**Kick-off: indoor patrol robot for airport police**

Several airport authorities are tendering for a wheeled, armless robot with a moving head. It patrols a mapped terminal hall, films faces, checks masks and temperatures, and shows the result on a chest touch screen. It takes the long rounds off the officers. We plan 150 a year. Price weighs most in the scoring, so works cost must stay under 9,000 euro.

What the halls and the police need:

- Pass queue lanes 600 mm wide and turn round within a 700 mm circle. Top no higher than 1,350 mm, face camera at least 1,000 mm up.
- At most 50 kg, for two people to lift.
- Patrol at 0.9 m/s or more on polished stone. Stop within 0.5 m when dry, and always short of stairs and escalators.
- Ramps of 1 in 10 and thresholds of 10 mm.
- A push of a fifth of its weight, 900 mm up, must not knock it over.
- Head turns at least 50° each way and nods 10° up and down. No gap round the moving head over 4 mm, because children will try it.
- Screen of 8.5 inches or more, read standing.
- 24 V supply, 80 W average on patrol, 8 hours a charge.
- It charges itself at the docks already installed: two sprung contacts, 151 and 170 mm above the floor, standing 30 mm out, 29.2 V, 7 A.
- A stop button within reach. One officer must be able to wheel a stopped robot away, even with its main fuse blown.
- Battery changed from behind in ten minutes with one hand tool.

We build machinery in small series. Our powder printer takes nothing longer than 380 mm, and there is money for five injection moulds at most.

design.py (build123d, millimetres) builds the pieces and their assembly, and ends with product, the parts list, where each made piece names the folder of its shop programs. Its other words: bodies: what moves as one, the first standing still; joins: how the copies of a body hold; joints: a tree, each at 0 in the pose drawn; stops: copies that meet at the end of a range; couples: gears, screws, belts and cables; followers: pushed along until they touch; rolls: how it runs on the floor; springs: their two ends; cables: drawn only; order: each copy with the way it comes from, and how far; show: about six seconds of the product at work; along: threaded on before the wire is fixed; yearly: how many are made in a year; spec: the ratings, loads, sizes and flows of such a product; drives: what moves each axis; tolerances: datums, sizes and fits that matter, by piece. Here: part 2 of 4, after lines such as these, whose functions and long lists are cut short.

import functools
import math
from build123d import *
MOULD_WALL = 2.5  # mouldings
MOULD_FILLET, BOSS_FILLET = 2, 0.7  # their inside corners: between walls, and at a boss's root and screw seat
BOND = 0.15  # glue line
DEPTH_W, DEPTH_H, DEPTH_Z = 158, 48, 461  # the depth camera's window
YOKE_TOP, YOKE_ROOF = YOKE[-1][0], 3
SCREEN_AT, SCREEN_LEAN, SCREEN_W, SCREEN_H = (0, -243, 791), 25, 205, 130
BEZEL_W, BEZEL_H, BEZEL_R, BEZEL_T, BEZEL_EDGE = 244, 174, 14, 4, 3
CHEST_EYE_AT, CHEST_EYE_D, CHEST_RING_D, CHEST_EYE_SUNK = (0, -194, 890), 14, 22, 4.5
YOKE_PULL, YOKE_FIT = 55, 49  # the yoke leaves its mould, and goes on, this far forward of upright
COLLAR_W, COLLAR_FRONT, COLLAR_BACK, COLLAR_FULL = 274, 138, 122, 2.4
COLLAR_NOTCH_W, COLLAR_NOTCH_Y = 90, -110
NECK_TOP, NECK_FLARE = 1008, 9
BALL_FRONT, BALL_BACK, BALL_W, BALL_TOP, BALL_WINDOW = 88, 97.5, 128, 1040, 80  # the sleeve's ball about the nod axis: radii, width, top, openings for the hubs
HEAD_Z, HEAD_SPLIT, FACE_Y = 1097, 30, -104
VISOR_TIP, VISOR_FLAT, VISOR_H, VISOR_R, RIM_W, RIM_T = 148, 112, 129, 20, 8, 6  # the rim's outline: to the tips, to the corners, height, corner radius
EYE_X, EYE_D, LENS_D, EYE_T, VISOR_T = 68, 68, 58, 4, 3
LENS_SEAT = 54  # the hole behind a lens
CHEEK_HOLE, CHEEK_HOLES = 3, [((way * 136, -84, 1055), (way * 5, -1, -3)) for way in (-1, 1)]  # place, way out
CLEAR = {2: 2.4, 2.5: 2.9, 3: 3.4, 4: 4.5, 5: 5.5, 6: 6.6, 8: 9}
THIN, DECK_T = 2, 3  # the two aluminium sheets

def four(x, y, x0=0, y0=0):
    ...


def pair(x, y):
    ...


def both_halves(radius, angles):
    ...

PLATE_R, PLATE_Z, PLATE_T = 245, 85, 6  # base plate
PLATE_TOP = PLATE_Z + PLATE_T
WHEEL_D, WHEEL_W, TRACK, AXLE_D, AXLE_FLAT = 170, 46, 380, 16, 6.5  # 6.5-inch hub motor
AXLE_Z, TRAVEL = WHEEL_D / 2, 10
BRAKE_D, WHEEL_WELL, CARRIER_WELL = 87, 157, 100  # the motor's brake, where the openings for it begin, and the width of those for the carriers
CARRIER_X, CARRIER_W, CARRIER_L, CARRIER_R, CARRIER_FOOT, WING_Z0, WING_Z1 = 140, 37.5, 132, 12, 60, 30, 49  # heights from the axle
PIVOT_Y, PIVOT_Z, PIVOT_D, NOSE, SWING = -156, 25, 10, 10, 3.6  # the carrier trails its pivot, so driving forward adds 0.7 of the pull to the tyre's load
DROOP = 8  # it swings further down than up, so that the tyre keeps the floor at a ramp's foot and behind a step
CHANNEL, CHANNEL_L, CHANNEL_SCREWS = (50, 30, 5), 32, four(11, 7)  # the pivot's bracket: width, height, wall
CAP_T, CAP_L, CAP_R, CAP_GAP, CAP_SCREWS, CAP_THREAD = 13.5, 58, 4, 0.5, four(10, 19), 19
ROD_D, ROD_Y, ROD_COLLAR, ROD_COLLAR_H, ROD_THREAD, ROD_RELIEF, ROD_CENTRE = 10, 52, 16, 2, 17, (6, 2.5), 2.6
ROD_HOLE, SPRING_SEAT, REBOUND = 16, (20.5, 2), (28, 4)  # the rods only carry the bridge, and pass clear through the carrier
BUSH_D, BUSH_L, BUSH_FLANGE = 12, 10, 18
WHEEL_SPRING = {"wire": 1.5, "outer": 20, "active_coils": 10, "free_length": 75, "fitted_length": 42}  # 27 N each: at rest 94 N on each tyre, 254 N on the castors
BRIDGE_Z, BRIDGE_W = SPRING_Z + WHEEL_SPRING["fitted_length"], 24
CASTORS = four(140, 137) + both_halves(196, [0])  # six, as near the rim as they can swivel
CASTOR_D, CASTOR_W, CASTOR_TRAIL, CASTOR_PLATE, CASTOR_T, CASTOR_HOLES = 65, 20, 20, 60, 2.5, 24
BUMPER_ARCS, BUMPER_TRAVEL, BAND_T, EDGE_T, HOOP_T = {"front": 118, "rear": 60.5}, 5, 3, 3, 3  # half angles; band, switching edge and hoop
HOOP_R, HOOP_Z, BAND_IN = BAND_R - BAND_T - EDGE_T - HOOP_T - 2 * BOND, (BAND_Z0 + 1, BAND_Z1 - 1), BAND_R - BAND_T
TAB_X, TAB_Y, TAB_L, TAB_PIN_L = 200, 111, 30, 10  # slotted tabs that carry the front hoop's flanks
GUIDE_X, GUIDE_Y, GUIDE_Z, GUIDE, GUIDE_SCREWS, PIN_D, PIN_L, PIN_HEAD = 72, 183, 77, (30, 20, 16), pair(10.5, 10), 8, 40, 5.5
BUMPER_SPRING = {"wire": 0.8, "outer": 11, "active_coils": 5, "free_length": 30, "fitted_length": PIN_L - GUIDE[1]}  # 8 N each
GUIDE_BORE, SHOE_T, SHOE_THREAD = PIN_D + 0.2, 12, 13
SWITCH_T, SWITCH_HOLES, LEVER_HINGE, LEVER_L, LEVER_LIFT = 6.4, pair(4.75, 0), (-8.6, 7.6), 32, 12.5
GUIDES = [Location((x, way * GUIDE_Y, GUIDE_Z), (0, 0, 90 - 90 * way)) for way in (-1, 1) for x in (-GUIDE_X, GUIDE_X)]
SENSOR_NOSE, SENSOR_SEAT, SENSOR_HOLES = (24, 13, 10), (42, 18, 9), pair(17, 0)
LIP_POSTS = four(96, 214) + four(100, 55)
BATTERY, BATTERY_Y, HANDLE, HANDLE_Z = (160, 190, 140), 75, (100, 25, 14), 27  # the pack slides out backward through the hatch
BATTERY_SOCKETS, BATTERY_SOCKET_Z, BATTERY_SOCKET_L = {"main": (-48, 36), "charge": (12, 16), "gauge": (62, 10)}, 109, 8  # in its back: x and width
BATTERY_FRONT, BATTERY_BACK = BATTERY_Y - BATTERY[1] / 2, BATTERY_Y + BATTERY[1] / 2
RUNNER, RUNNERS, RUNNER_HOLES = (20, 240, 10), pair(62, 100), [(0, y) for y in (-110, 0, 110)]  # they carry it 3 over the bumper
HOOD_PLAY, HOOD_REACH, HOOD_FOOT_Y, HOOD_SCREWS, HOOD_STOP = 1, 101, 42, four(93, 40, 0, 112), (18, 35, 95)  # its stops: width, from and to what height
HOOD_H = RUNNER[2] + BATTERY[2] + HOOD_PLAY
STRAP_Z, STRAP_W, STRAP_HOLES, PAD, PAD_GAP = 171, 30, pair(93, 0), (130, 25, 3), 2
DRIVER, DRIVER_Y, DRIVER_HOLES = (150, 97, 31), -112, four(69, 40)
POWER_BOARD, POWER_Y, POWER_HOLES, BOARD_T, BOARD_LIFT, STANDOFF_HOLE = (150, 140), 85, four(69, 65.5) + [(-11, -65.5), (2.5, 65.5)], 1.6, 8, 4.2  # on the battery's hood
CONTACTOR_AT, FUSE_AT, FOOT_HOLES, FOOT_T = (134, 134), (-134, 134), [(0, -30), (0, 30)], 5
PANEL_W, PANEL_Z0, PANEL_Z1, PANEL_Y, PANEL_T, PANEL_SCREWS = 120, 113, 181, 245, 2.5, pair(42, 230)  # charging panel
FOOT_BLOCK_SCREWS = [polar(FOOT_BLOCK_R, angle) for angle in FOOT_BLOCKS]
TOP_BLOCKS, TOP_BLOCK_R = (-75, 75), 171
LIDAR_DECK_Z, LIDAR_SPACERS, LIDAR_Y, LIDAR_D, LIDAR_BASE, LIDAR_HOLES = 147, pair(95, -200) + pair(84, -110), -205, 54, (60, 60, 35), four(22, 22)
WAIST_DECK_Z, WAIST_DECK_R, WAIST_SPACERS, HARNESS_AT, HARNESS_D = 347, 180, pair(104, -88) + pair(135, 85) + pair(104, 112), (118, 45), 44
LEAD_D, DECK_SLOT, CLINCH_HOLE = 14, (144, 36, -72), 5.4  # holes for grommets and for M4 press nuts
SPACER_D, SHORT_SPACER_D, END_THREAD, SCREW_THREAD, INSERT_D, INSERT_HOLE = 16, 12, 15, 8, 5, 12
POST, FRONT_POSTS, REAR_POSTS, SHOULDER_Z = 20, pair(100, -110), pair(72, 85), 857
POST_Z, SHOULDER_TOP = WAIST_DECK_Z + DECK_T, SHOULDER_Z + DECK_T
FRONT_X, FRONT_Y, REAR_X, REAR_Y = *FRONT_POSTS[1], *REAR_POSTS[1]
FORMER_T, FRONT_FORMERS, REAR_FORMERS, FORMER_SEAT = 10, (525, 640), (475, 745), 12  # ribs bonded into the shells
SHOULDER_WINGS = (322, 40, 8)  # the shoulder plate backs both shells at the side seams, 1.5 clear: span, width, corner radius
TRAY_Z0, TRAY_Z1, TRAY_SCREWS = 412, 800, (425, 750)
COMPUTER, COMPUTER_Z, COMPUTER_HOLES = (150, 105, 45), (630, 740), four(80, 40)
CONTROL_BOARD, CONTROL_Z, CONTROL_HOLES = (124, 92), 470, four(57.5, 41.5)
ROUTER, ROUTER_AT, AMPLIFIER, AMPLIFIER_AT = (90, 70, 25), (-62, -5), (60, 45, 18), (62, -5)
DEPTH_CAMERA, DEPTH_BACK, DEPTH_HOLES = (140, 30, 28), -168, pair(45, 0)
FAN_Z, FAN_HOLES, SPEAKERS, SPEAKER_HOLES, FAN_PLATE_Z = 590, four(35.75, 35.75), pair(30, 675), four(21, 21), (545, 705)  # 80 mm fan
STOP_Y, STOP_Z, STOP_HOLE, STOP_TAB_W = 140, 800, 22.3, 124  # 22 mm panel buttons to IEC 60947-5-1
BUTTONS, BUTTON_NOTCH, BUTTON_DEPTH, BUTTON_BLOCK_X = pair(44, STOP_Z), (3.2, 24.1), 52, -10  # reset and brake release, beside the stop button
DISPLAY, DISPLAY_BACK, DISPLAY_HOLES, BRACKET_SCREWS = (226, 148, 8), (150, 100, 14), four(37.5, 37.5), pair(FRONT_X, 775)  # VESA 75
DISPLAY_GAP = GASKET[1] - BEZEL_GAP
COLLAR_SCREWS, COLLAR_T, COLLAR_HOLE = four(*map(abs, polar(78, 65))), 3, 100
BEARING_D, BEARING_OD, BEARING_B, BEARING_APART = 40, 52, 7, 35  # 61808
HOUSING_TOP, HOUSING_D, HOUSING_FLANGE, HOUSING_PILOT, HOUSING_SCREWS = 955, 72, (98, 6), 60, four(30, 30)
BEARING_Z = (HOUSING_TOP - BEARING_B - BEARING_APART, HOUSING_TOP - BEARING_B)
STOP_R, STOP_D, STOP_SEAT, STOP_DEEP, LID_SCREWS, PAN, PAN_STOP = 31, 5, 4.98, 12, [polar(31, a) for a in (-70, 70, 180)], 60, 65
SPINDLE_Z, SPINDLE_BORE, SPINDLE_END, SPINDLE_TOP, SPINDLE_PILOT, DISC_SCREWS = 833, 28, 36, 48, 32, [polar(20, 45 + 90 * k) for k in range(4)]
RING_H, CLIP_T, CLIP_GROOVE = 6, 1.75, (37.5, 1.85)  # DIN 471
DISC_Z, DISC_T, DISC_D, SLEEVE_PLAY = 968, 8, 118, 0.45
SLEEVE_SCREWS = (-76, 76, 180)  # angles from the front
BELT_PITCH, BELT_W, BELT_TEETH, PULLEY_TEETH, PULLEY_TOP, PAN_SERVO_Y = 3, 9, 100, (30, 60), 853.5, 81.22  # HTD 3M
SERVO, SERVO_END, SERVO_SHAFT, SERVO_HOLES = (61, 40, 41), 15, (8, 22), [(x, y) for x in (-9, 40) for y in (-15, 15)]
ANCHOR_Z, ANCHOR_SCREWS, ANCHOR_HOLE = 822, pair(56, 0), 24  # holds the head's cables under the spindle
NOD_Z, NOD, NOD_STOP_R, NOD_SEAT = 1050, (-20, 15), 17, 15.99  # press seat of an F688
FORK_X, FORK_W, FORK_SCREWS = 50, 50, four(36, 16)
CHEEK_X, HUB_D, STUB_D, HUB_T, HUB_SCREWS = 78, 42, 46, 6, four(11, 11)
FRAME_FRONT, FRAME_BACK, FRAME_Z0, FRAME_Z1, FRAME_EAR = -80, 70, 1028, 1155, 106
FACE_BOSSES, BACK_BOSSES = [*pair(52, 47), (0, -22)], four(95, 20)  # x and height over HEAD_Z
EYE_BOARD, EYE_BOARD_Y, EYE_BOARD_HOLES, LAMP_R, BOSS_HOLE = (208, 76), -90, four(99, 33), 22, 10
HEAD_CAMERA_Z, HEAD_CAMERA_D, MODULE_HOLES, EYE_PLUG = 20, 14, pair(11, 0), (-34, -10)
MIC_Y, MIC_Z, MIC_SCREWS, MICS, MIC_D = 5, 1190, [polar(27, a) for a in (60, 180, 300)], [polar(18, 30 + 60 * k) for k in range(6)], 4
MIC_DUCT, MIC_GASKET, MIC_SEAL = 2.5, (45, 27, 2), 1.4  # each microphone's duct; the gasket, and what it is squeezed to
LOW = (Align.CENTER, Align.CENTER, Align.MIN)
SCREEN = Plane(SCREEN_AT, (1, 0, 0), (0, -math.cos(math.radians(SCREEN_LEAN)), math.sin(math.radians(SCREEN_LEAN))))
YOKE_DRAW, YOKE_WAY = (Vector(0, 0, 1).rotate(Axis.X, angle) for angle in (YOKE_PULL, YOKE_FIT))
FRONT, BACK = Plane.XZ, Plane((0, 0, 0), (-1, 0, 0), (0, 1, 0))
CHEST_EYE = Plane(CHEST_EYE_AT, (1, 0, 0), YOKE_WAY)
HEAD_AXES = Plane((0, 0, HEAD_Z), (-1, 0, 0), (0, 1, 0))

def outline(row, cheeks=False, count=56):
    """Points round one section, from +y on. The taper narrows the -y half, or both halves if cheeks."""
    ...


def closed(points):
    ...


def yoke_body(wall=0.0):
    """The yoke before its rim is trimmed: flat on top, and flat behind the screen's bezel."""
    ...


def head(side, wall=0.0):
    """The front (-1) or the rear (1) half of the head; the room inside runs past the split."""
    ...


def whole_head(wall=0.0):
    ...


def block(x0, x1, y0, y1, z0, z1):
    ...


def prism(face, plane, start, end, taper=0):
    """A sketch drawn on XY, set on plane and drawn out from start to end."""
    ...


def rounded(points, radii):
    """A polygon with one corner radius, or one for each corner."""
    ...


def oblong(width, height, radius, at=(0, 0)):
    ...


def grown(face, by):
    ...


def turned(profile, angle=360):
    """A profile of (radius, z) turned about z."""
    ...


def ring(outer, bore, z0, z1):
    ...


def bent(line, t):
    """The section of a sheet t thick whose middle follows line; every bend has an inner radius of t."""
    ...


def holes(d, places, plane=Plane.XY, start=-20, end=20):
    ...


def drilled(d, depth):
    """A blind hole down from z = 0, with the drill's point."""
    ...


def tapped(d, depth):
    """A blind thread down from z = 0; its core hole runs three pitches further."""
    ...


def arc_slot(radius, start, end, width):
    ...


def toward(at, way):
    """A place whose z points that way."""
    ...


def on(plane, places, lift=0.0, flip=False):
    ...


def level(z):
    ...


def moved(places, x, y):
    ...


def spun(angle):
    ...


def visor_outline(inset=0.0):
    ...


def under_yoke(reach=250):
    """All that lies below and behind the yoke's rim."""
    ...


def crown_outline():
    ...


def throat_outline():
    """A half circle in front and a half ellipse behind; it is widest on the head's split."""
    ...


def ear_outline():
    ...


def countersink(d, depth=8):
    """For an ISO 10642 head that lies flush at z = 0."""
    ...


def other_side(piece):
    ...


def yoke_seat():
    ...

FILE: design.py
def yoke_openings():
    """For the display and the neck, along the way that the yoke leaves its mould; and the drilled hole for the thermal camera's ring."""
    skew = math.radians(90 - SCREEN_LEAN - YOKE_PULL)
    lean = math.cos(math.radians(YOKE_PULL))
    along = lambda at: Plane(at, (1, 0, 0), YOKE_DRAW)
    return [prism(oblong(DISPLAY[0] + 3, (DISPLAY[1] + 5) * math.cos(skew), 4), along(SCREEN.from_local_coords((0, 0, -BEZEL_T - 1))), -30, 30, 1),
            prism(oblong(116, 168 * lean, 26), along((0, 27, YOKE_TOP)), -80, 80, 1.5),
            Solid.make_cylinder(CHEST_RING_D / 2, 20, CHEST_EYE.offset(-10))]


def make_yoke():
    with BuildPart() as yoke:
        add(yoke_body())
        add(yoke_body(MOULD_WALL), mode=Mode.SUBTRACT)
        add(under_yoke(), mode=Mode.SUBTRACT)
        add(yoke_seat(), mode=Mode.SUBTRACT)
        add(yoke_openings() + holes(CLEAR[3], COLLAR_SCREWS, level(YOKE_TOP), -5, 5), mode=Mode.SUBTRACT)
    return yoke.part


def make_camera_ring():
    """A funnel round the thermal camera's lens, flush with the yoke."""
    bore, rim = CHEST_EYE_D / 2 + BOND, CHEST_RING_D / 2 - BOND
    with BuildPart() as funnel:
        add(CHEST_EYE * turned([(bore, -CHEST_EYE_SUNK - 7), (rim, -CHEST_EYE_SUNK - 7), (rim, 0), (rim - 1, 0), (rim - 1, -2), (bore, -CHEST_EYE_SUNK)]))
        add(yoke_body(), mode=Mode.INTERSECT)
    return funnel.part


def make_bezel():
    with BuildPart() as bezel:
        with BuildSketch():
            RectangleRounded(BEZEL_W, BEZEL_H, BEZEL_R)
            RectangleRounded(SCREEN_W, SCREEN_H, 1, mode=Mode.SUBTRACT)
        extrude(amount=BEZEL_T)
        fillet(bezel.faces().sort_by(Axis.Z)[-1].outer_wire().edges(), BEZEL_EDGE)
    return bezel.part


def make_collar():
    with BuildPart() as collar:
        extrude(Face(closed(outline((0, COLLAR_W / 2, COLLAR_FRONT, COLLAR_BACK, COLLAR_FULL, COLLAR_FULL, 0.03)))), COLLAR_T, dir=(0, 0, 1))
        Hole(COLLAR_HOLE / 2)
        extrude(oblong(COLLAR_NOTCH_W, 60, 10, (0, COLLAR_NOTCH_Y - 30)), COLLAR_T, mode=Mode.SUBTRACT)
        add([place * countersink(3) for place in on(level(COLLAR_T), COLLAR_SCREWS)], mode=Mode.SUBTRACT)
    return collar.part


# ---------------------------------------------------------------- neck's and head's skin
NECK_Z, NECK_DRAFT, SLEEVE_SCREW_Z = YOKE_TOP + COLLAR_T + 1.5, 1, DISC_Z + DISC_T / 2
NOD_AXIS = Plane((0, 0, NOD_Z), (0, 0, 1), (1, 0, 0))


def neck_radius(z):
    return DISC_D / 2 + SLEEVE_PLAY + MOULD_WALL - (z - SLEEVE_SCREW_Z) * math.tan(math.radians(NECK_DRAFT))


SLEEVE_SEAT = neck_radius(SLEEVE_SCREW_Z) - 0.2


def neck_body(wall=0.0):
    """The sleeve, wall inside its skin: a slight cone with a flared foot, and a ball that fills the head's throat."""
    foot, flare, rim = NECK_Z + MOULD_WALL - wall, NECK_FLARE + wall, neck_radius(NECK_Z) + NECK_FLARE
    r = lambda z: neck_radius(z) - wall
    with BuildPart() as body:
        with BuildSketch(Plane.XZ):
            add(rounded([(0, NECK_Z - 2 * wall), (rim + 0.2 + 2 * wall, NECK_Z - 2 * wall), (rim + 2 * wall, foot), (r(foot), foot), (r(NECK_TOP), NECK_TOP), (0, NECK_TOP)], (0, 0, 0, flare - 0.5, 0, 0)))
        revolve(axis=Axis.Z)
        for radius, start in ((BALL_FRONT, -BALL_BACK), (BALL_BACK, wall)):
            add(Solid.make_sphere(radius - wall, NOD_AXIS) & block(wall - BALL_W / 2, BALL_W / 2 - wall, start, BALL_BACK, NECK_Z, BALL_TOP + wall))
    return body.part


def make_neck_sleeve():
    with BuildPart() as sleeve:
        add(neck_body())
        add(neck_body(MOULD_WALL), mode=Mode.SUBTRACT)
        add(holes(BALL_WINDOW, [(0, 0)], NOD_AXIS, -BALL_W, BALL_W), mode=Mode.SUBTRACT)
        for d, start in ((CLEAR[3], 50), (6.5, SLEEVE_SEAT)):
            add([holes(d, [(0, SLEEVE_SCREW_Z)], FRONT, start, 70)[0].rotate(Axis.Z, a) for a in SLEEVE_SCREWS], mode=Mode.SUBTRACT)
    return sleeve.part


def cone(x, z, y0, d0, y1, d1):
    """A cone along y, at x and at z over HEAD_Z."""
    return Solid.make_cone(d0 / 2, d1 / 2, abs(y1 - y0), Plane((x, y0, HEAD_Z + z), z_dir=(0, y1 - y0, 0)))


def head_features(side):
    """What one half of the head has: its bosses, the holes that the core forms in them, those that the cavity forms, and the openings on its split."""
    notches = [prism(ear_outline(), Plane.YZ, 130 * way, 200 * way) for way in (-1, 1)]
    notches += [prism(crown_outline(), level(HEAD_Z), 70, 130), prism(throat_outline(), level(HEAD_Z), -130, -60)]
    if side > 0:  # sunk screw seats
        with BuildPart() as well:
            with BuildSketch(Plane.XZ):
                add(rounded([(0, 0), (2.25, 0), (2.3, MOULD_WALL), (4.5, MOULD_WALL), (5.3, 62), (0, 62)], (0, 0, 0, BOSS_FILLET, 0, 0)))
            revolve(axis=Axis.Z)
        return [cone(x, z, FRAME_BACK, 13, 140, 15.4) & head(1, 1.2) for x, z in BACK_BOSSES], [], [place * well.part for place in on(HEAD_AXES, BACK_BOSSES, FRAME_BACK)], notches
    root = FACE_Y + MOULD_WALL
    posts = [(x, z, FRAME_FRONT, 7.4, 3.1) for x, z in FACE_BOSSES] + [(x, z, EYE_BOARD_Y - BOARD_T, 6, 2.3) for x, z in EYE_BOARD_HOLES]
    return ([cone(x, z, root - 1, d + 0.7, y, d) for x, z, y, d, _ in posts], [cone(x, z, root, pilot - 0.02 * (y - root), y, pilot) for x, z, y, _, pilot in posts],
            [], notches + [cone(x, 0, FACE_Y - 1, LENS_SEAT, root + 1, LENS_SEAT + 0.2) for x in (-EYE_X, EYE_X)])


@functools.cache
def head_room(side):
    """The room inside one half, between its bosses, with all its corners rounded."""
    with BuildPart() as room:
        add(head(side, MOULD_WALL))
        fillet(room.faces().filter_by(GeomType.PLANE).sort_by(Axis.Y)[side > 0].edges(), MOULD_FILLET)
        add(head_features(side)[0], mode=Mode.SUBTRACT)
        fillet([edge for face in room.faces() for root in face.inner_wires() for edge in root.edges()], BOSS_FILLET)
    return room.part.solid()


def head_shell(side):
    _, pilots, seats, openings = head_features(side)
    with BuildPart() as shell:
        add(head(side))
        add(head_room(side), mode=Mode.SUBTRACT)
        add(openings, mode=Mode.SUBTRACT)
        add(pilots + seats, mode=Mode.SUBTRACT)
    return shell.part


def make_front_head_shell():
    with BuildPart() as shell:
        add(head_shell(-1))
        add(holes(HEAD_CAMERA_D + 2, [(0, HEAD_CAMERA_Z)], HEAD_AXES, FACE_Y - 1, FACE_Y + 5), mode=Mode.SUBTRACT)
        add([toward(at, way) * holes(CHEEK_HOLE, [(0, 0)], start=-5, end=2)[0] for at, way in CHEEK_HOLES], mode=Mode.SUBTRACT)
    return shell.part


def make_rear_head_shell():
    return head_shell(1)


def head_cap(edge, plane, start, end):
    """A cap that fills an opening on the head's split; its flange is bonded under the front shell."""
    with BuildPart() as cap:
        add(prism(grown(edge, -1.2), plane, start, end))
        add(whole_head(-0.2), mode=Mode.INTERSECT)
        add(prism(grown(edge, 6), plane, start, end) & head(-1, MOULD_WALL + BOND) & block(-200, 200, -200, HEAD_SPLIT - 4, 900, 1300))
        add(whole_head(4.4), mode=Mode.SUBTRACT)
        add(prism(grown(edge, -4), plane, start, end) & whole_head(1.7), mode=Mode.SUBTRACT)
    return cap.part


@functools.cache
def make_left_ear():
    return head_cap(ear_outline(), Plane.YZ, 125, 200)


def make_right_ear():
    return other_side(make_left_ear())


def make_crown():
    with BuildPart() as crown:
        add(head_cap(crown_outline(), level(HEAD_Z), 70, 130))
        seat = Face(Wire.make_circle(MIC_GASKET[0] / 2), [Wire.make_circle(MIC_GASKET[1] / 2)]).moved(Pos(0, MIC_Y))
        posts = holes(6.5, moved(MIC_SCREWS, 0, MIC_Y), level(MIC_Z), 0, 30)
        add([post & whole_head(0.8) for post in (*posts, prism(seat, level(MIC_Z), MIC_SEAL, 30))])  # screw posts and the gasket's seat
        add(holes(2.3, moved(MIC_SCREWS, 0, MIC_Y), level(MIC_Z), 0, 9), mode=Mode.SUBTRACT)
        add(holes(MIC_DUCT, moved(MICS, 0, MIC_Y), level(MIC_Z), 0, 30), mode=Mode.SUBTRACT)  # sound ducts
    return crown.part


def make_microphone_gasket():
    """Closed-cell foam."""
    outer, bore, t = MIC_GASKET
    return flat(Face(Wire.make_circle(outer / 2)), t, holes(bore, [(0, 0)]), holes(MIC_D + 0.4, MICS))


def make_visor_rim():
    with BuildPart() as rim:
        extrude(visor_outline(), RIM_T)
        extrude(visor_outline(RIM_W), RIM_T, mode=Mode.SUBTRACT)
        fillet(rim.edges().group_by(Axis.Z)[-1], 3)
    return rim.part


def make_visor_window():
    with BuildPart() as visor:
        extrude(visor_outline(RIM_W + 0.3), VISOR_T)
        add(holes(EYE_D + 0.3, pair(EYE_X, 0)), mode=Mode.SUBTRACT)
    return visor.part


def make_eye_ring():
    with BuildPart() as eye:
        Cylinder(EYE_D / 2, EYE_T, align=LOW)
        Hole(LENS_D / 2 + 0.1)
    return eye.part


def make_eye_lens():
    with BuildPart() as lens:
        Cylinder(LENS_D / 2, VISOR_T, align=LOW)
    return lens.part


# ---------------------------------------------------------------- base
def flat(face, t, *cuts):
    """A piece of sheet: its outline, less the holes."""
    with BuildPart() as piece:
        extrude(face, t, dir=(0, 0, 1))
        add([cut for group in cuts for cut in group], mode=Mode.SUBTRACT)
    return piece.part


def plan(frames, places):
    return [tuple((frame * Pos(place)).position)[:2] for frame in frames for place in places]


INBOARD = [Location((0, 0, 0), (0, 180 * (k in (1, 2)), 0)) for k in range(4)]  # turns a guide's -x toward the middle
LEVER_TIP = Vector(LEVER_HINGE) + Vector(LEVER_L, 0.15).rotate(Axis.Z, LEVER_LIFT)
SWITCHES = [guide * Pos(0, 0, PLATE_Z - GUIDE_Z - SWITCH_T / 2) * flip * Pos(2 - LEVER_TIP.X, -PIN_HEAD - LEVER_TIP.Y) for guide, flip in zip(GUIDES, INBOARD)]
RODS = [(x, y) for x in (-CARRIER_X, CARRIER_X) for y in (-ROD_Y, ROD_Y)]
CASTOR_SCREWS = [p for x, y in CASTORS for p in four(CASTOR_HOLES, CASTOR_HOLES, x, y)]
PIVOTS = pair(CARRIER_X, PIVOT_Y)
PIVOT_SCREWS = [p for x, y in PIVOTS for p in moved(CHANNEL_SCREWS, x, y)]
TABS = [Location((x, y, PLATE_Z - TAB_PIN_L + HOOP_T / 2 + 1), (180 * (y < 0), 180 * (x < 0), 0)) for x, y in four(TAB_X, TAB_Y)]
UNIT_SCREWS = moved(DRIVER_HOLES, 0, DRIVER_Y) + moved(FOOT_HOLES, *CONTACTOR_AT) + moved(FOOT_HOLES, *FUSE_AT) + PANEL_SCREWS
RUNNER_SCREWS = [p for x, y in RUNNERS for p in moved(RUNNER_HOLES, x, y)]
LEAD_HOLES = four(106, 186)  # for the leads of the bumpers' switches and edges


def make_base_plate():
    with BuildSketch() as shape:
        Circle(PLATE_R)
        for way in (-1, 1):
            add(oblong(140, WHEEL_D + 14, 10, (way * (WHEEL_WELL + 70), 0)), mode=Mode.SUBTRACT)
            add(oblong(CARRIER_WELL, CARRIER_FOOT + 12, 8, (way * CARRIER_X, 0)), mode=Mode.SUBTRACT)  # 7 clear of the motor's cable at full droop
    return flat(shape.sketch, PLATE_T, holes(8.4, RODS), holes(CLEAR[6], LIDAR_SPACERS + WAIST_SPACERS), holes(CLEAR[4], FOOT_BLOCK_SCREWS), holes(LEAD_D, LEAD_HOLES),
                holes(6, CASTOR_SCREWS + four(TAB_X, TAB_Y)), holes(5, PIVOT_SCREWS), holes(4, UNIT_SCREWS + HOOD_SCREWS + LIP_POSTS + plan(GUIDES, GUIDE_SCREWS)),
                holes(3, RUNNER_SCREWS), holes(2, plan(SWITCHES, SWITCH_HOLES)))


def tail_z(y):
    """The underside of the carrier's tail, which at full droop lies flat on the rebound washer."""
    droop = math.radians(DROOP)
    return PIVOT_Z + (y - PIVOT_Y) * math.tan(droop) - (AXLE_Z + PIVOT_Z - PLATE_TOP - REBOUND[1]) / math.cos(droop)


def carrier_outline():
    end, foot, nose = CARRIER_L / 2, CARRIER_FOOT / 2, PIVOT_Y - NOSE
    return rounded([(foot, CAP_GAP), (foot, tail_z(foot)), (end, tail_z(end)), (end, WING_Z1), (-end, WING_Z1), (nose, PIVOT_Z + NOSE - 1), (nose, PIVOT_Z - NOSE), (-foot, WING_Z0), (-foot, CAP_GAP)],
                   (0, CARRIER_R, 0, 0, 20, 8, 8, CARRIER_R, 0))


def make_wheel_carrier():
    """A trailing arm. Its origin lies on the axle; the slot's floor bears on the axle's flat."""
    rods, pivot = [(0, -ROD_Y), (0, ROD_Y)], [(PIVOT_Y, PIVOT_Z)]
    with BuildPart() as carrier:
        add(prism(carrier_outline(), Plane.YZ, -CARRIER_W / 2, CARRIER_W / 2))
        add(block(-CARRIER_W, CARRIER_W, -AXLE_D / 2 - 0.05, AXLE_D / 2 + 0.05, 0, AXLE_FLAT), mode=Mode.SUBTRACT)
        add(holes(ROD_HOLE, rods, end=100) + holes(BUSH_D, pivot, Plane.YZ), mode=Mode.SUBTRACT)
        add(holes(SPRING_SEAT[0], rods, level(WING_Z1), -SPRING_SEAT[1], 1), mode=Mode.SUBTRACT)
        add([place * turned([(0, 0.5), (BUSH_D / 2 + 1, 0.5), (0, -BUSH_D / 2 - 0.5)]) for way in (-1, 1) for place in on(Plane.YZ, pivot, way * CARRIER_W / 2, way < 0)], mode=Mode.SUBTRACT)
        add([place * tapped(8, CAP_THREAD) for place in on(level(CAP_GAP), CAP_SCREWS, flip=True)], mode=Mode.SUBTRACT)
    return carrier.part


def make_pivot_bracket():
    """A length of channel, drawn along z; both eyes are reamed in line."""
    wide, high, wall = CHANNEL
    with BuildPart() as bracket:
        with BuildSketch():
            Rectangle(wide, high, align=(Align.CENTER, Align.MIN))
            with Locations((0, wall)):
                Rectangle(wide - 2 * wall, high, align=(Align.CENTER, Align.MIN), mode=Mode.SUBTRACT)
        extrude(amount=CHANNEL_L / 2, both=True)
        add(holes(PIVOT_D, [(AXLE_Z + PIVOT_Z - PLATE_TOP, 0)], Plane.YZ, -wide, wide) + holes(CLEAR[5], CHANNEL_SCREWS, FRONT), mode=Mode.SUBTRACT)
    return bracket.part


def make_axle_cap():
    with BuildPart() as cap:
        with BuildSketch(level(-CAP_GAP)):
            RectangleRounded(CARRIER_W, CAP_L, CAP_R)
        extrude(amount=-CAP_T)
        Cylinder(AXLE_D / 2, 2 * CARRIER_W, rotation=(0, 90, 0), mode=Mode.SUBTRACT)
        add(holes(CLEAR[8], CAP_SCREWS), mode=Mode.SUBTRACT)
    return cap.part


ROD_L, ROD_R = BRIDGE_Z - PLATE_TOP, (ROD_D - 0.04) / 2
ROD_SHANK = [(ROD_COLLAR / 2, ROD_COLLAR_H), (ROD_R, ROD_COLLAR_H), (ROD_R, ROD_L - 0.4), (ROD_R - 0.4, ROD_L)]


def rod_end(z, way):
    """An M8 end beyond the shoulder at z, from its tip to the shoulder."""
    d, wide = ROD_RELIEF
    return [(3, z + way * ROD_THREAD), (4, z + way * (ROD_THREAD - 1)), (4, z + way * wide), (d / 2, z + way * wide), (d / 2, z)]


def make_guide_rod():
    top = ROD_L + ROD_THREAD
    return turned([(0, -ROD_THREAD), *rod_end(0, -1), (ROD_COLLAR / 2, 0), *ROD_SHANK, *rod_end(ROD_L, 1)[::-1], (ROD_CENTRE * math.tan(math.radians(30)), top), (0, top - ROD_CENTRE)])


def make_spring_bridge():
    return flat(oblong(BRIDGE_W, 2 * ROD_Y + BRIDGE_W, 8), PLATE_T, holes(8.4, [(0, -ROD_Y), (0, ROD_Y)]), holes(6, [(0, 0)]))


def coil(spring):
    return ring(spring["outer"], spring["outer"] - 2 * spring["wire"], 0, spring["fitted_length"])


def make_wheel_spring():
    return coil(WHEEL_SPRING)


def make_bumper_spring():
    return coil(BUMPER_SPRING)


def make_bumper_guide():
    """Its origin lies where the pin's head seats."""
    with BuildPart() as guide:
        Box(*GUIDE, align=(Align.CENTER, Align.MIN, Align.CENTER))
        add(holes(GUIDE_BORE, [(0, 0)], BACK, -1, 30) + holes(CLEAR[4], GUIDE_SCREWS), mode=Mode.SUBTRACT)
    return guide.part

def make_bumper_shoe():
    """Welded into the hoop; its finger meets the guide at the end of the travel. Its origin lies on the pin's shoulder."""
    with BuildPart() as shoe:
        with BuildSketch(level(-SHOE_T / 2)):
            finger = BUMPER_TRAVEL - BUMPER_SPRING["fitted_length"]
            add(rounded([(-20, finger), (-8, finger), (-8, 0), (14, 0), (14, 60), (-20, 60)], (2, 2, 1, 2, 0, 0)))
            with Locations((-GUIDE_X, -GUIDE_Y - PIN_L)):
                Circle(HOOP_R - 0.05, mode=Mode.INTERSECT)
        extrude(amount=SHOE_T)
        add(toward((0, 0, 0), (0, -1, 0)) * tapped(6, SHOE_THREAD), mode=Mode.SUBTRACT)
    return shoe.part


def make_hoop_tab():
    """Welded into the front hoop; its slot runs on a pin under the base plate. Its origin lies on that pin."""
    with BuildPart() as tab:
        with BuildSketch(level(-HOOP_T / 2)):
            add(rounded([(-10, -TAB_L / 2), (50, -TAB_L / 2), (50, 5), (20, 5), (9, TAB_L / 2), (-10, TAB_L / 2)], (6, 0, 0, 4, 6, 6)))
            with Locations((-TAB_X, -TAB_Y)):
                Circle(HOOP_R - 0.05, mode=Mode.INTERSECT)
            SlotCenterToCenter(2 * BUMPER_TRAVEL + 1, PIN_D + 2, rotation=90, mode=Mode.SUBTRACT)
        extrude(amount=HOOP_T)
    return tab.part


def folded(line, t, plane, start, end, *cuts):
    """A bent piece: its section on plane, drawn out from start to end, less the holes."""
    with BuildPart() as piece:
        add(prism(bent(line, t), plane, start, end))
        add([cut for group in cuts for cut in group], mode=Mode.SUBTRACT)
    return piece.part


def make_battery_runner():
    with BuildPart() as runner:
        Box(*RUNNER, align=LOW)
        add([place * countersink(3, RUNNER[2]) for place in on(level(RUNNER[2]), RUNNER_HOLES)], mode=Mode.SUBTRACT)
    return runner.part


def make_battery_hood():
    """Guides the pack, holds it down and carries the power board. Two tabs in front stop the pack, two behind take its strap."""
    x, top, half = BATTERY[0] / 2 + HOOD_PLAY + THIN / 2, HOOD_H + THIN / 2, THIN / 2
    front, back, ear, strap = BATTERY_FRONT + 2 * THIN, BATTERY_BACK - 2 * THIN, BATTERY_BACK + PAD_GAP - half, STRAP_Z - PLATE_TOP
    with BuildPart() as hood:
        add(prism(bent([(-HOOD_REACH, half), (-x, half), (-x, top), (x, top), (x, half), (HOOD_REACH, half)], THIN), BACK, front, back))
        add(block(-HOOD_REACH, HOOD_REACH, front, HOOD_FOOT_Y, 0, 4 * THIN), mode=Mode.SUBTRACT)
        for way in (-1, 1):
            add(prism(bent([(way * x, front), (way * x, BATTERY_FRONT - half), (way * (x - HOOD_STOP[0]), BATTERY_FRONT - half)], THIN), Plane.XY, *HOOD_STOP[1:]))
            add(prism(bent([(way * x, back), (way * x, ear), (way * HOOD_REACH, ear)], THIN), Plane.XY, strap - STRAP_W / 2, strap + STRAP_W / 2))
        add([prism(oblong(100, 110, 12, (0, POWER_Y)), level(HOOD_H), -1, 5), prism(oblong(110, 80, 12, (BATTERY_Y, strap)), Plane.YZ, -HOOD_REACH, HOOD_REACH)], mode=Mode.SUBTRACT)
        add(holes(CLEAR[4], HOOD_SCREWS, end=5) + holes(SPACER_D + 2, WAIST_SPACERS[-2:], end=5), mode=Mode.SUBTRACT)
        add(holes(STANDOFF_HOLE, moved(POWER_HOLES, 0, POWER_Y), level(HOOD_H)) + holes(CLINCH_HOLE, moved(STRAP_HOLES, 0, strap), BACK.offset(ear), -5, 5), mode=Mode.SUBTRACT)
    return hood.part


def make_battery_strap():
    """Its pad presses the pack against the hood's stops."""
    return flat(oblong(2 * HOOD_REACH, STRAP_W, 5), DECK_T, holes(CLEAR[4], STRAP_HOLES))


def pillar(face, length):
    """A length of bar with an M6 thread in each end."""
    with BuildPart() as bar:
        extrude(face, length)
        add([place * tapped(6, END_THREAD) for place in on(level(length), [(0, 0)]) + on(Plane.XY, [(0, 0)], flip=True)], mode=Mode.SUBTRACT)
    return bar.part


def make_short_spacer():
    return pillar(Face(Wire.make_circle(SHORT_SPACER_D / 2)), LIDAR_DECK_Z - PLATE_TOP)


def make_long_spacer():
    return pillar(Face(Wire.make_circle(SPACER_D / 2)), WAIST_DECK_Z - PLATE_TOP)


def make_lidar_deck():
    return flat(rounded([(-98, -100), (-112, -170), (-104, -216), (-36, -239), (36, -239), (104, -216), (112, -170), (98, -100), (72, -100), (66, -150), (-66, -150), (-72, -100)], 10), DECK_T,
                holes(CLEAR[6], LIDAR_SPACERS), holes(CLEAR[3], moved(LIDAR_HOLES, 0, LIDAR_Y)))


def box_holes(size):
    return pair(size[0] / 2 + 5, 0)


DECK_SCREWS = moved(box_holes(ROUTER), *ROUTER_AT) + moved(box_holes(AMPLIFIER), *AMPLIFIER_AT)


def deck_slot(grow, z0, z1):
    long, wide, y = DECK_SLOT
    return prism(oblong(long + 2 * grow, wide + 2 * grow, wide, (0, y)), Plane.XY, z0, z1)


def make_waist_deck():
    return flat(Face(Wire.make_circle(WAIST_DECK_R)), DECK_T, holes(CLEAR[6], WAIST_SPACERS + FRONT_POSTS + REAR_POSTS), holes(CLEAR[4], both_halves(TOP_BLOCK_R, TOP_BLOCKS)),
                holes(HARNESS_D, [HARNESS_AT]), holes(3, DECK_SCREWS), [deck_slot(0, -1, 5)])


# ---------------------------------------------------------------- torso's frame
FAN_PLATE_SCREWS = (FAN_PLATE_Z[0] + 12, FAN_PLATE_Z[1] - 12)
FRONT_POST_HOLES, REAR_POST_HOLES = [(4, (*TRAY_SCREWS, DEPTH_Z)), (CLEAR[4], (*FRONT_FORMERS, BRACKET_SCREWS[0][1]))], [(4, REAR_FORMERS + FAN_PLATE_SCREWS)]  # diameter, heights
SHOULDER_LEADS = [(-50, 70), (0, -70)]


def post(cuts):
    with BuildPart() as bar:
        add(pillar(Face.make_rect(POST, POST), SHOULDER_Z - POST_Z))
        add([hole for d, heights in cuts for hole in holes(d, [(0, z - POST_Z) for z in heights], FRONT)], mode=Mode.SUBTRACT)
    return bar.part


def make_front_post():
    return post(FRONT_POST_HOLES)


def make_rear_post():
    return post(REAR_POST_HOLES)


def make_board_tray():
    """Drawn lying; its y is the height over the floor."""
    return flat(oblong(2 * FRONT_X + POST, TRAY_Z1 - TRAY_Z0, 6, (0, (TRAY_Z0 + TRAY_Z1) / 2)), DECK_T, holes(CLEAR[4], [p for z in TRAY_SCREWS + FRONT_FORMERS for p in pair(FRONT_X, z)] + BRACKET_SCREWS),
                holes(3, [p for z in COMPUTER_Z for p in moved(COMPUTER_HOLES, 0, z)] + moved(CONTROL_HOLES, 0, CONTROL_Z)),
                [prism(oblong(110, 64, 10, (0, z)), Plane.XY, -1, 5) for z in COMPUTER_Z])


def make_fan_plate():
    """Drawn lying; its y is the height over the floor."""
    return flat(oblong(2 * REAR_X + POST, FAN_PLATE_Z[1] - FAN_PLATE_Z[0], 6, (0, sum(FAN_PLATE_Z) / 2)), DECK_T, holes(CLEAR[4], [p for z in FAN_PLATE_SCREWS for p in pair(REAR_X, z)]),
                holes(76, [(0, FAN_Z)]), holes(3, moved(FAN_HOLES, 0, FAN_Z)), holes(44, SPEAKERS), holes(3, [p for x, z in SPEAKERS for p in moved(SPEAKER_HOLES, x, z)]))


def make_camera_bracket():
    foot, web, x = FRONT_Y - POST / 2 - THIN / 2, DEPTH_BACK + THIN / 2, DEPTH_CAMERA[0] / 2 + 6
    return folded([(-FRONT_X - POST / 2, foot), (-x, foot), (-x, web), (x, web), (x, foot), (FRONT_X + POST / 2, foot)], THIN, Plane.XY, -16, 16,
                  holes(CLEAR[4], pair(FRONT_X, 0), FRONT, 110, 130), holes(CLEAR[3], DEPTH_HOLES, FRONT, 160, 175), holes(14, [(0, 0)], FRONT, 160, 175))


PAN_SERVO_SCREWS = moved(SERVO_HOLES, 0, PAN_SERVO_Y)


def make_shoulder_plate():
    """With a tab for the three buttons; the servo's slots set the belt's tension."""
    with BuildPart() as plate:
        extrude(oblong(236, 245, 22, (0, -7.5)), DECK_T)
        extrude(oblong(*SHOULDER_WINGS), DECK_T)
        add(prism(bent([(110, DECK_T / 2), (STOP_Y - DECK_T / 2, DECK_T / 2), (STOP_Y - DECK_T / 2, STOP_Z - SHOULDER_Z - 26)], DECK_T), Plane.YZ, -STOP_TAB_W / 2, STOP_TAB_W / 2))
        add(holes(STOP_HOLE, moved([(0, STOP_Z), *BUTTONS], 0, -SHOULDER_Z), BACK, STOP_Y - 10, STOP_Y + 10), mode=Mode.SUBTRACT)
        with Locations(*[(x, STOP_Y, z - SHOULDER_Z) for x, z in BUTTONS]):
            Box(BUTTON_NOTCH[0], 20, BUTTON_NOTCH[1] - STOP_HOLE / 2, align=LOW, mode=Mode.SUBTRACT)
        add(holes(CLEAR[6], FRONT_POSTS + REAR_POSTS) + holes(HOUSING_PILOT + 0.2, [(0, 0)]) + holes(LEAD_D, SHOULDER_LEADS), mode=Mode.SUBTRACT)
        add(holes(CLINCH_HOLE, HOUSING_SCREWS) + holes(3, COLLAR_SCREWS + ANCHOR_SCREWS), mode=Mode.SUBTRACT)
        add([prism(oblong(d + 3, d, d).rotate(Axis.Z, 90).moved(Pos(x, y)), Plane.XY, -1, 5) for d, places in ((CLEAR[3], PAN_SERVO_SCREWS), (12, [(0, PAN_SERVO_Y)])) for x, y in places], mode=Mode.SUBTRACT)
    return plate.part


def make_cable_anchor():
    return flat(oblong(2 * ANCHOR_SCREWS[1][0] + 14, ANCHOR_HOLE + 12, 10), THIN, holes(ANCHOR_HOLE, [(0, 0)]), holes(CLEAR[3], ANCHOR_SCREWS))


DISPLAY_REAR = -BEZEL_T - DISPLAY_GAP - DISPLAY[2] - DISPLAY_BACK[2]


def make_screen_bracket():
    """Its foot is screwed to the front posts from the open back; display and bezel come out with it, forward through the yoke."""
    side = lambda v: tuple(SCREEN.from_local_coords((0, v, DISPLAY_REAR - DECK_T / 2)))[1:]
    y, z, (y0, z0) = FRONT_Y - POST / 2 - DECK_T / 2, BRACKET_SCREWS[0][1], side(58)
    with BuildPart() as bracket:
        add(prism(bent([(y, z - 15), (y, z0 - (y - y0) * math.tan(math.radians(SCREEN_LEAN))), (y0, z0), side(-50)], DECK_T), Plane.YZ, -70, 70))
        add(prism(oblong(2 * FRONT_X + POST, 30, 5, (0, z)), BACK, y - DECK_T / 2, y + DECK_T / 2))
        add(holes(CLINCH_HOLE, BRACKET_SCREWS, BACK, y - 5, y + 5) + holes(13, pair(DISPLAY_HOLES[1][0], z), BACK, y - 5, y + 5), mode=Mode.SUBTRACT)
        add(holes(CLEAR[4], DISPLAY_HOLES, SCREEN.offset(DISPLAY_REAR), -5, 5) + holes(44, [(0, 0)], SCREEN.offset(DISPLAY_REAR), -5, 5), mode=Mode.SUBTRACT)
    return bracket.part


# ---------------------------------------------------------------- pan and nod
HOUSING_H = HOUSING_TOP - SHOULDER_TOP
SEAT_Z = BEARING_Z[0] - SHOULDER_TOP
HOUSING_OUTSIDE = [(HOUSING_PILOT / 2 - 0.5, -DECK_T), (HOUSING_PILOT / 2, 0.5 - DECK_T), (HOUSING_PILOT / 2, 0), (HOUSING_FLANGE[0] / 2, 0), (HOUSING_FLANGE[0] / 2, HOUSING_FLANGE[1]),
                   (HOUSING_D / 2, HOUSING_FLANGE[1]), (HOUSING_D / 2, HOUSING_H - 0.5), (HOUSING_D / 2 - 0.5, HOUSING_H)]
HOUSING_INSIDE = [(BEARING_OD / 2 + 0.5, HOUSING_H), (BEARING_OD / 2, HOUSING_H - 0.5), (BEARING_OD / 2, SEAT_Z), (24.5, SEAT_Z), (24.5, SEAT_Z - 4), (27, SEAT_Z - 4), (27, -DECK_T)]


def make_pan_housing():
    with BuildPart() as housing:
        add(turned(HOUSING_OUTSIDE + HOUSING_INSIDE))
        add(holes(CLEAR[4], HOUSING_SCREWS), mode=Mode.SUBTRACT)
        add([place * tapped(3, SCREW_THREAD) for place in on(level(HOUSING_H), LID_SCREWS)] + [Pos(0, -STOP_R, HOUSING_H) * drilled(STOP_SEAT, STOP_DEEP + 0.6)], mode=Mode.SUBTRACT)
    return housing.part


def make_bearing_lid():
    return flat(Face(Wire.make_circle(HOUSING_D / 2 + 1)), DECK_T, holes(49, [(0, 0)]), holes(CLEAR[3], LID_SCREWS), holes(STOP_D + 0.5, [(0, -STOP_R)]))


OUTER_SPACER, INNER_SPACER = (BEARING_OD - 0.2, 48.5, BEARING_APART - BEARING_B), (44, BEARING_D + 0.1, RING_H)  # outside, bore, length


def make_outer_spacer():
    return ring(*OUTER_SPACER[:2], 0, OUTER_SPACER[2])


def make_inner_spacer():
    return ring(*INNER_SPACER[:2], 0, INNER_SPACER[2])


def make_middle_spacer():
    """Between the two inner rings, as long as the outer spacer."""
    return ring(*INNER_SPACER[:2], 0, OUTER_SPACER[2])


CLIP_Z = BEARING_Z[0] - RING_H
SPINDLE_RELIEF = (BEARING_D - 0.6, BEARING_Z[0] + BEARING_B + 2 - SPINDLE_Z, BEARING_Z[1] - 2 - SPINDLE_Z)  # between the two seats: diameter, from, to
SPINDLE = [(r, z - SPINDLE_Z) for r, z in [
    (SPINDLE_END / 2 - 0.52, SPINDLE_Z), (SPINDLE_END / 2 - 0.02, SPINDLE_Z + 0.5), (SPINDLE_END / 2 - 0.02, PULLEY_TOP), (19, PULLEY_TOP), (19, CLIP_Z - 8), (BEARING_D / 2, CLIP_Z - 6),
    (BEARING_D / 2, CLIP_Z - CLIP_GROOVE[1]), (CLIP_GROOVE[0] / 2, CLIP_Z - CLIP_GROOVE[1]), (CLIP_GROOVE[0] / 2, CLIP_Z), (BEARING_D / 2, CLIP_Z), (BEARING_D / 2, HOUSING_TOP),
    (22, HOUSING_TOP), (22, HOUSING_TOP + 4), (SPINDLE_TOP / 2, HOUSING_TOP + 4), (SPINDLE_TOP / 2, DISC_Z), (SPINDLE_PILOT / 2, DISC_Z), (SPINDLE_PILOT / 2, DISC_Z + 2.5), (SPINDLE_PILOT / 2 - 0.5, DISC_Z + 3)]]
SET_SCREW_Z, SPINDLE_FLAT, FLAT_W = PULLEY_TOP - 3.75, SPINDLE_END / 2 - 1, 6


def make_pan_spindle():
    with BuildPart() as spindle:
        add(turned([(SPINDLE_BORE / 2, 0), *SPINDLE, (SPINDLE_BORE / 2, SPINDLE[-1][1])]))
        add(ring(SPINDLE_TOP, *SPINDLE_RELIEF), mode=Mode.SUBTRACT)
        add(block(SPINDLE_FLAT, 30, -20, 20, SET_SCREW_Z - SPINDLE_Z - FLAT_W / 2, SET_SCREW_Z - SPINDLE_Z + FLAT_W / 2), mode=Mode.SUBTRACT)
        add([place * tapped(3, SCREW_THREAD) for place in on(level(DISC_Z - SPINDLE_Z), DISC_SCREWS)], mode=Mode.SUBTRACT)
    return spindle.part


def make_neck_disc():
    """Its arc slot runs on the housing's stop pin."""
    return flat(Face(Wire.make_circle(DISC_D / 2)), DISC_T, holes(SPINDLE_PILOT + 0.2, [(0, 0)]), holes(CLEAR[3], DISC_SCREWS), holes(4, FORK_SCREWS),
                [prism(arc_slot(STOP_R, -88 - PAN_STOP, PAN_STOP - 92, STOP_D + 2), Plane.XY, -1, 10)],
                [spun(a) * toward((0, -DISC_D / 2, DISC_T / 2), (0, -1, 0)) * tapped(3, SCREW_THREAD) for a in SLEEVE_SCREWS])


FORK_Z = DISC_Z + DISC_T
NOD_SERVO_SCREWS = [(y, x) for x, y in SERVO_HOLES]


def make_nod_fork():
    """The left leg carries the servo, the right one the bearing and the stop slot, whose play ends the nod a degree past its range."""
    x, axis = FORK_X - DECK_T / 2, Plane.YZ.shift_origin((0, 0, NOD_Z - FORK_Z))
    return folded([(-x, NOD_Z - FORK_Z + 26), (-x, DECK_T / 2), (x, DECK_T / 2), (x, NOD_Z - FORK_Z + 48)], DECK_T, FRONT, -FORK_W / 2, FORK_W / 2,
                  holes(CLEAR[4], FORK_SCREWS), [prism(oblong(50, 36, 12), Plane.XY, -1, 5)], holes(CLEAR[3], NOD_SERVO_SCREWS, axis, 40, 60), holes(12, [(0, 0)], axis, 40, 60),
                  holes(NOD_SEAT, [(0, 0)], axis, -60, -40), [prism(arc_slot(NOD_STOP_R, 90 + NOD[0], 90 + NOD[1], STOP_D + 0.5), axis, -60, -40)])


HUB_L = CHEEK_X - FORK_X - 3
HUB = [(HUB_D / 2 - 0.5, 0), (HUB_D / 2, 0.5), (HUB_D / 2, HUB_T), (8, HUB_T), (8, HUB_L - 0.5), (7.5, HUB_L)]  # from the cheek inward
STUB = [(STUB_D / 2 - 0.5, 0), (STUB_D / 2, 0.5), (STUB_D / 2, HUB_L - 0.5), (STUB_D / 2 - 0.5, HUB_L), (5.2, HUB_L), (5.2, HUB_L + 1.9), (4, HUB_L + 1.9), (4, HUB_L + 6.6), (3.6, HUB_L + 7)]
HUB_SET_Z = 18


def make_nod_hub():
    with BuildPart() as hub:
        add(turned([(SERVO_SHAFT[0] / 2, 0), *HUB, (SERVO_SHAFT[0] / 2, HUB_L)]))
        add(holes(4, HUB_SCREWS) + holes(4, [(0, HUB_SET_Z)], Plane.YZ, 0, 10), mode=Mode.SUBTRACT)
    return hub.part


def make_nod_stub():
    """Solid up to the fork, so that the stop pin stands out only 7."""
    with BuildPart() as stub:
        add(turned([(0, 0), *STUB, (0, STUB[-1][1])]))
        add([place * tapped(4, SCREW_THREAD) for place in on(Plane.XY, HUB_SCREWS, flip=True)] + holes(STOP_SEAT, [(NOD_STOP_R, 0)], end=40), mode=Mode.SUBTRACT)
    return stub.part


MODULE_SCREWS = moved(MODULE_HOLES, 0, HEAD_CAMERA_Z)


def make_head_frame():
    x, front, back, axis = CHEEK_X + THIN / 2, FRAME_FRONT + THIN / 2, FRAME_BACK - THIN / 2, Plane.YZ.shift_origin((0, 0, NOD_Z))
    return folded([(-FRAME_EAR, back), (-x, back), (-x, front), (x, front), (x, back), (FRAME_EAR, back)], THIN, Plane.XY, FRAME_Z0, FRAME_Z1,
                  holes(CLEAR[4], HUB_SCREWS, axis, -80, 80), [prism(oblong(100, 52, 14, (-5, 60)), axis, -80, 80)], holes(CLINCH_HOLE, BACK_BOSSES, HEAD_AXES, FRAME_BACK - 5, FRAME_BACK + 5),
                  holes(CLEAR[4], FACE_BOSSES, HEAD_AXES, -90, -70), holes(CLEAR[2.5], MODULE_SCREWS, HEAD_AXES, -90, -70), holes(HEAD_CAMERA_D + 1, [(0, HEAD_CAMERA_Z)], HEAD_AXES, -90, -70),
                  [prism(face, HEAD_AXES, -90, -70) for face in (oblong(28, 42, 8, (-40, 1)), oblong(28, 42, 8, (40, 1)), oblong(92, 60, 6, (0, -61)))])  # windows for the leads, room for the ball


# ---------------------------------------------------------------- boards
def make_power_board():
    return flat(Face.make_rect(*POWER_BOARD), BOARD_T, holes(3.2, POWER_HOLES))


def make_control_board():
    return flat(Face.make_rect(*CONTROL_BOARD), BOARD_T, holes(3.2, CONTROL_HOLES))


def make_eye_board():
    return flat(Face.make_rect(*EYE_BOARD), BOARD_T, holes(3.2, EYE_BOARD_HOLES), holes(HEAD_CAMERA_D + 2, [(0, HEAD_CAMERA_Z)]), holes(BOSS_HOLE, FACE_BOSSES[2:]))


# ---------------------------------------------------------------- bought parts
def hexagon(flats, z0, z1):
    with BuildPart() as body:
        with BuildSketch(level(z0)):
            RegularPolygon(flats / 2, 6, major_radius=False)
        extrude(amount=z1 - z0)
    return body.part


def fused(*bodies, less=()):
    with BuildPart() as part:
        add(list(bodies))
        if less:
            add(list(less), mode=Mode.SUBTRACT)
    return part.part


def slab(size, radius, z0=0.0, at=(0, 0)):
    return prism(oblong(size[0], size[1], radius, at), Plane.XY, z0, z0 + size[2])


@functools.cache
def screw(name):
    """By its standard and size; its origin lies where the head bears, and the shank points to -z."""
    kind, size = name.split()
    d, length = map(float, size.lstrip("M").split("x"))
    r, tip = d / 2, [(0, -length), (0.39 * d, -length), (d / 2, 0.12 * d - length)]
    if kind == "ISO4762":
        wide = {2: 3.8, 2.5: 4.5, 3: 5.5, 4: 7, 5: 8.5, 6: 10, 8: 13}[d] / 2
        top, rest = d, [(r, 0), (wide, 0), (wide, 0.9 * d), (wide - 0.1 * d, d)]
    elif kind == "ISO7380":
        top, rest = 0.55 * d, [(r, 0), (0.95 * d, 0), (0.95 * d, 0.1 * d), (0.78 * d, 0.36 * d), (0.45 * d, 0.55 * d)]
    elif kind == "ISO10642":
        top, rest = 0, [(r, -0.62 * d), (1.12 * d, 0)]
    elif kind == "ISO4026":
        top, rest = 0, [(r, 0)]
    else:
        top, tip, rest = 0.8 * d, [(0, -length), (0.1 * d, -length), (r, 0.8 * d - length)], [(r, 0), (0.95 * d, 0), (0.95 * d, 0.45 * d), (0.6 * d, 0.8 * d)]
    return fused(turned([*tip, *rest, (0, top)]), less=[hexagon((0.8 if kind == "ISO4762" else 0.52) * d, top - 0.4 * d, top + 1)])


def make_nut(d, flats, high):
    return fused(hexagon(flats, 0, high), less=holes(d, [(0, 0)]))


def make_lock_nut(d=8):
    flats, high, collar, top = {3: (5.5, 2.4, 5, 4), 8: (13, 6.8, 12, 9.2)}[d]
    return fused(hexagon(flats, 0, high), ring(collar, d, high, top), less=holes(d, [(0, 0)]))


def make_standoff(d, flats, length):
    """Male and female; its stud points to -z."""
    return fused(hexagon(flats, 0, length), *holes(d, [(0, 0)], start=-6, end=0), less=holes(d, [(0, 0)], start=length - min(length - 1, 10), end=length))


def make_dowel(length):
    return turned([(0, 0), (STOP_D / 2 - 0.3, 0), (STOP_D / 2, 0.6), (STOP_D / 2, length - 0.6), (STOP_D / 2 - 0.3, length), (0, length)])


def along_x(body):
    with BuildPart() as part:
        add(body, rotation=(0, 90, 0))
    return part.part


AXLE_END = TRACK / 2 - CARRIER_X + CARRIER_W / 2


def make_hub_stator():
    """The fixed axle, with its flat and its cable bore, the brake's housing and the wound stator. The outer side is +x."""
    collar, r = CARRIER_W - AXLE_END + 0.5, AXLE_D / 2
    return fused(along_x(turned([(4.5, -AXLE_END), (r, -AXLE_END), (r, collar), (BRAKE_D / 2 - 2, collar), (BRAKE_D / 2, collar + 2), (BRAKE_D / 2, -23.3), (r, -23.3), (r, -14), (56, -14), (56, 14), (r, 14), (r, 19), (0, 19), (0, -40), (4.5, -40)])),
                 less=[block(-AXLE_END - 1, collar, -r, r, AXLE_FLAT, r + 1)])


def make_hub_rotor():
    w, r = WHEEL_W / 2, AXLE_D / 2 + 0.05
    return along_x(turned([(r, -w), (20, -w), (24, 3 - w), (62, 3 - w), (64, -w), (68, -w), (68, w), (64, w), (62, w - 3), (24, w - 3), (20, w), (0, w), (0, 19.5), (r, 19.5), (r, 15), (56.5, 15), (56.5, -15), (r, -15)]))


def make_tyre():
    w, r = WHEEL_W / 2, WHEEL_D / 2
    with BuildPart() as tyre:
        with BuildSketch(Plane.XZ):
            add(rounded([(68, -w), (r, -w), (r, w), (68, w)], (0, 10, 10, 0)))
            with Locations((r, -7), (r, 7)):
                Rectangle(4, 2.5, mode=Mode.SUBTRACT)
        revolve(axis=Axis.Z)
    return along_x(tyre.part)


CASTOR_AXLE = (0, CASTOR_TRAIL, CASTOR_D / 2 - PLATE_Z)


def make_castor_plate():
    return fused(slab((CASTOR_PLATE, CASTOR_PLATE, CASTOR_T), 5, -CASTOR_T), turned([(0, -2), (15, -2), (18.5, -5.6), (4, -5.6), (4, -12.2), (5.8, -12.2), (4, -14), (0, -14)]),
                 less=holes(6.2, four(CASTOR_HOLES, CASTOR_HOLES)))


def make_castor_fork():
    _, y, z = CASTOR_AXLE
    side = rounded([(-20, -10), (-20, -18), (y - 4, z - 11), (y + 10, z - 6), (20, -18), (20, -10)], (0, 4, 8, 8, 4, 0))
    legs = prism(bent([(-13.5, -80), (-13.5, -11), (13.5, -11), (13.5, -80)], 2), FRONT, -50, 50) & prism(side, Plane.YZ, -20, 20)
    return fused(legs, turned([(4, -10), (20, -10), (18.5, -5.8), (4, -5.8)]), *holes(6, [(y, z)], Plane.YZ, -18, 18), *[Pos(0, y, z) * along_x(hexagon(10, x, x + 3.5)) for x in (-18, 14.5)],
                 less=holes(8.2, [(0, 0)], start=-13, end=0))


def make_castor_wheel():
    r, w = CASTOR_D / 2, CASTOR_W / 2
    with BuildPart() as wheel:
        with BuildSketch(Plane.XZ):
            add(rounded([(3.1, -12.3), (7, -12.3), (7, -5), (24, -5), (24, -w), (r, -w), (r, w), (24, w), (24, 5), (7, 5), (7, 12.3), (3.1, 12.3)], (0, 0, 0, 0, 0, 3, 3, 0, 0, 0, 0, 0)))
        revolve(axis=Axis.Z)
    return fused(Pos(CASTOR_AXLE) * along_x(wheel.part))


def make_bush():
    return turned([(PIVOT_D / 2 + 0.02, 1), (BUSH_FLANGE / 2, 1), (BUSH_FLANGE / 2, 0), (BUSH_D / 2 + 0.025, 0), (BUSH_D / 2 + 0.025, 1 - BUSH_L), (PIVOT_D / 2 + 0.02, 1 - BUSH_L)])


BUFFER_H = BRIDGE_Z - AXLE_Z - WING_Z1 - TRAVEL


def make_buffer():
    return turned([(0, 10), (3, 10), (3, 0), (10, 0), (10, 4 - BUFFER_H), (7, -BUFFER_H), (0, -BUFFER_H)])


def make_shoulder_screw(d, length):
    """ISO 7379; its origin lies under the head."""
    r, end, wide, high, key = {8: (3, 11, 13, PIN_HEAD, 4), 10: (4, 13, 16, 7, 5)}[d]
    return fused(turned([(0, -length - end), (r - 0.6, -length - end), (r, 0.6 - length - end), (r, -length), (d / 2 - 0.02, -length), (d / 2 - 0.02, 0), (wide / 2, 0), (wide / 2, high), (0, high)]),
                 less=[hexagon(key, high - 3, high + 1)])


def make_switch_case():
    return fused(block(-9.9, 9.9, -2.9, 7.3, -SWITCH_T / 2, SWITCH_T / 2), *[block(x - 0.25, x + 0.25, -6.9, -2.9, -1.2, 1.2) for x in (-8, 0.8, 8)],
                 less=holes(2.35, SWITCH_HOLES) + holes(1.3, [LEVER_HINGE], start=-1.9, end=1.9))


def make_switch_lever():
    return fused(*holes(1.2, [LEVER_HINGE], start=-1.8, end=1.8), Pos(LEVER_HINGE) * spun(LEVER_LIFT) * block(0, LEVER_L, -0.15, 0.15, -1.8, 1.8))


SOCKET_LEVEL = 0.6


def make_sensor(d, lenses):
    """A drop sensor or the dock's receiver: its flange bears at z = 0, and it looks along +z."""
    return fused(slab((SENSOR_SEAT[0], 14, 2), 4, -2), slab(SENSOR_NOSE, 2), slab((*SENSOR_NOSE[:2], 3), 2, -5),
                 less=holes(3.2, SENSOR_HOLES) + holes(d, [(x, 0) for x in lenses], start=SENSOR_NOSE[2] - 1))


def make_battery():
    back, (wide, out, high) = BATTERY[1] / 2, HANDLE
    with BuildPart() as pack:
        Box(*BATTERY, align=LOW)
        fillet(pack.edges(), 6)
        add(slab((wide, 2 * out, high), 10, HANDLE_Z, (0, back)) - slab((wide - 12, 2 * out - 12, high), 4, HANDLE_Z, (0, back)))
        add([block(x - w / 2, x + w / 2, back, back + BATTERY_SOCKET_L, BATTERY_SOCKET_Z - 7, BATTERY_SOCKET_Z + 7) for x, w in BATTERY_SOCKETS.values()])
    return pack.part


def cased(size, foot, places, fins=0, t=2, sockets=1, pitch=20, d=3):
    """A boxed unit on a foot plate with screw holes; fins run along y, and a row of sockets lies in its +y side, at SOCKET_LEVEL of its height."""
    wide, deep, high = size
    grooves = [block(x - 2, x + 2, -deep, deep, high - 8, high + 1) for x in [wide * ((k + 0.5) / fins - 0.5) * 0.9 for k in range(fins)]]
    mouths = [block(x - 6, x + 6, deep / 2 - 0.8, deep / 2 + 1, SOCKET_LEVEL * high - 3.5, SOCKET_LEVEL * high + 3.5) for x in [pitch * (k - sockets / 2 + 0.5) for k in range(sockets)]]
    return fused(slab((*foot, t), 3), slab(size, 3), less=holes(CLEAR[d], places) + grooves + mouths)


def make_motor_driver():
    return cased((DRIVER[0] - 24, *DRIVER[1:]), DRIVER[:2], DRIVER_HOLES, 10, 3, 5, 24, d=4)
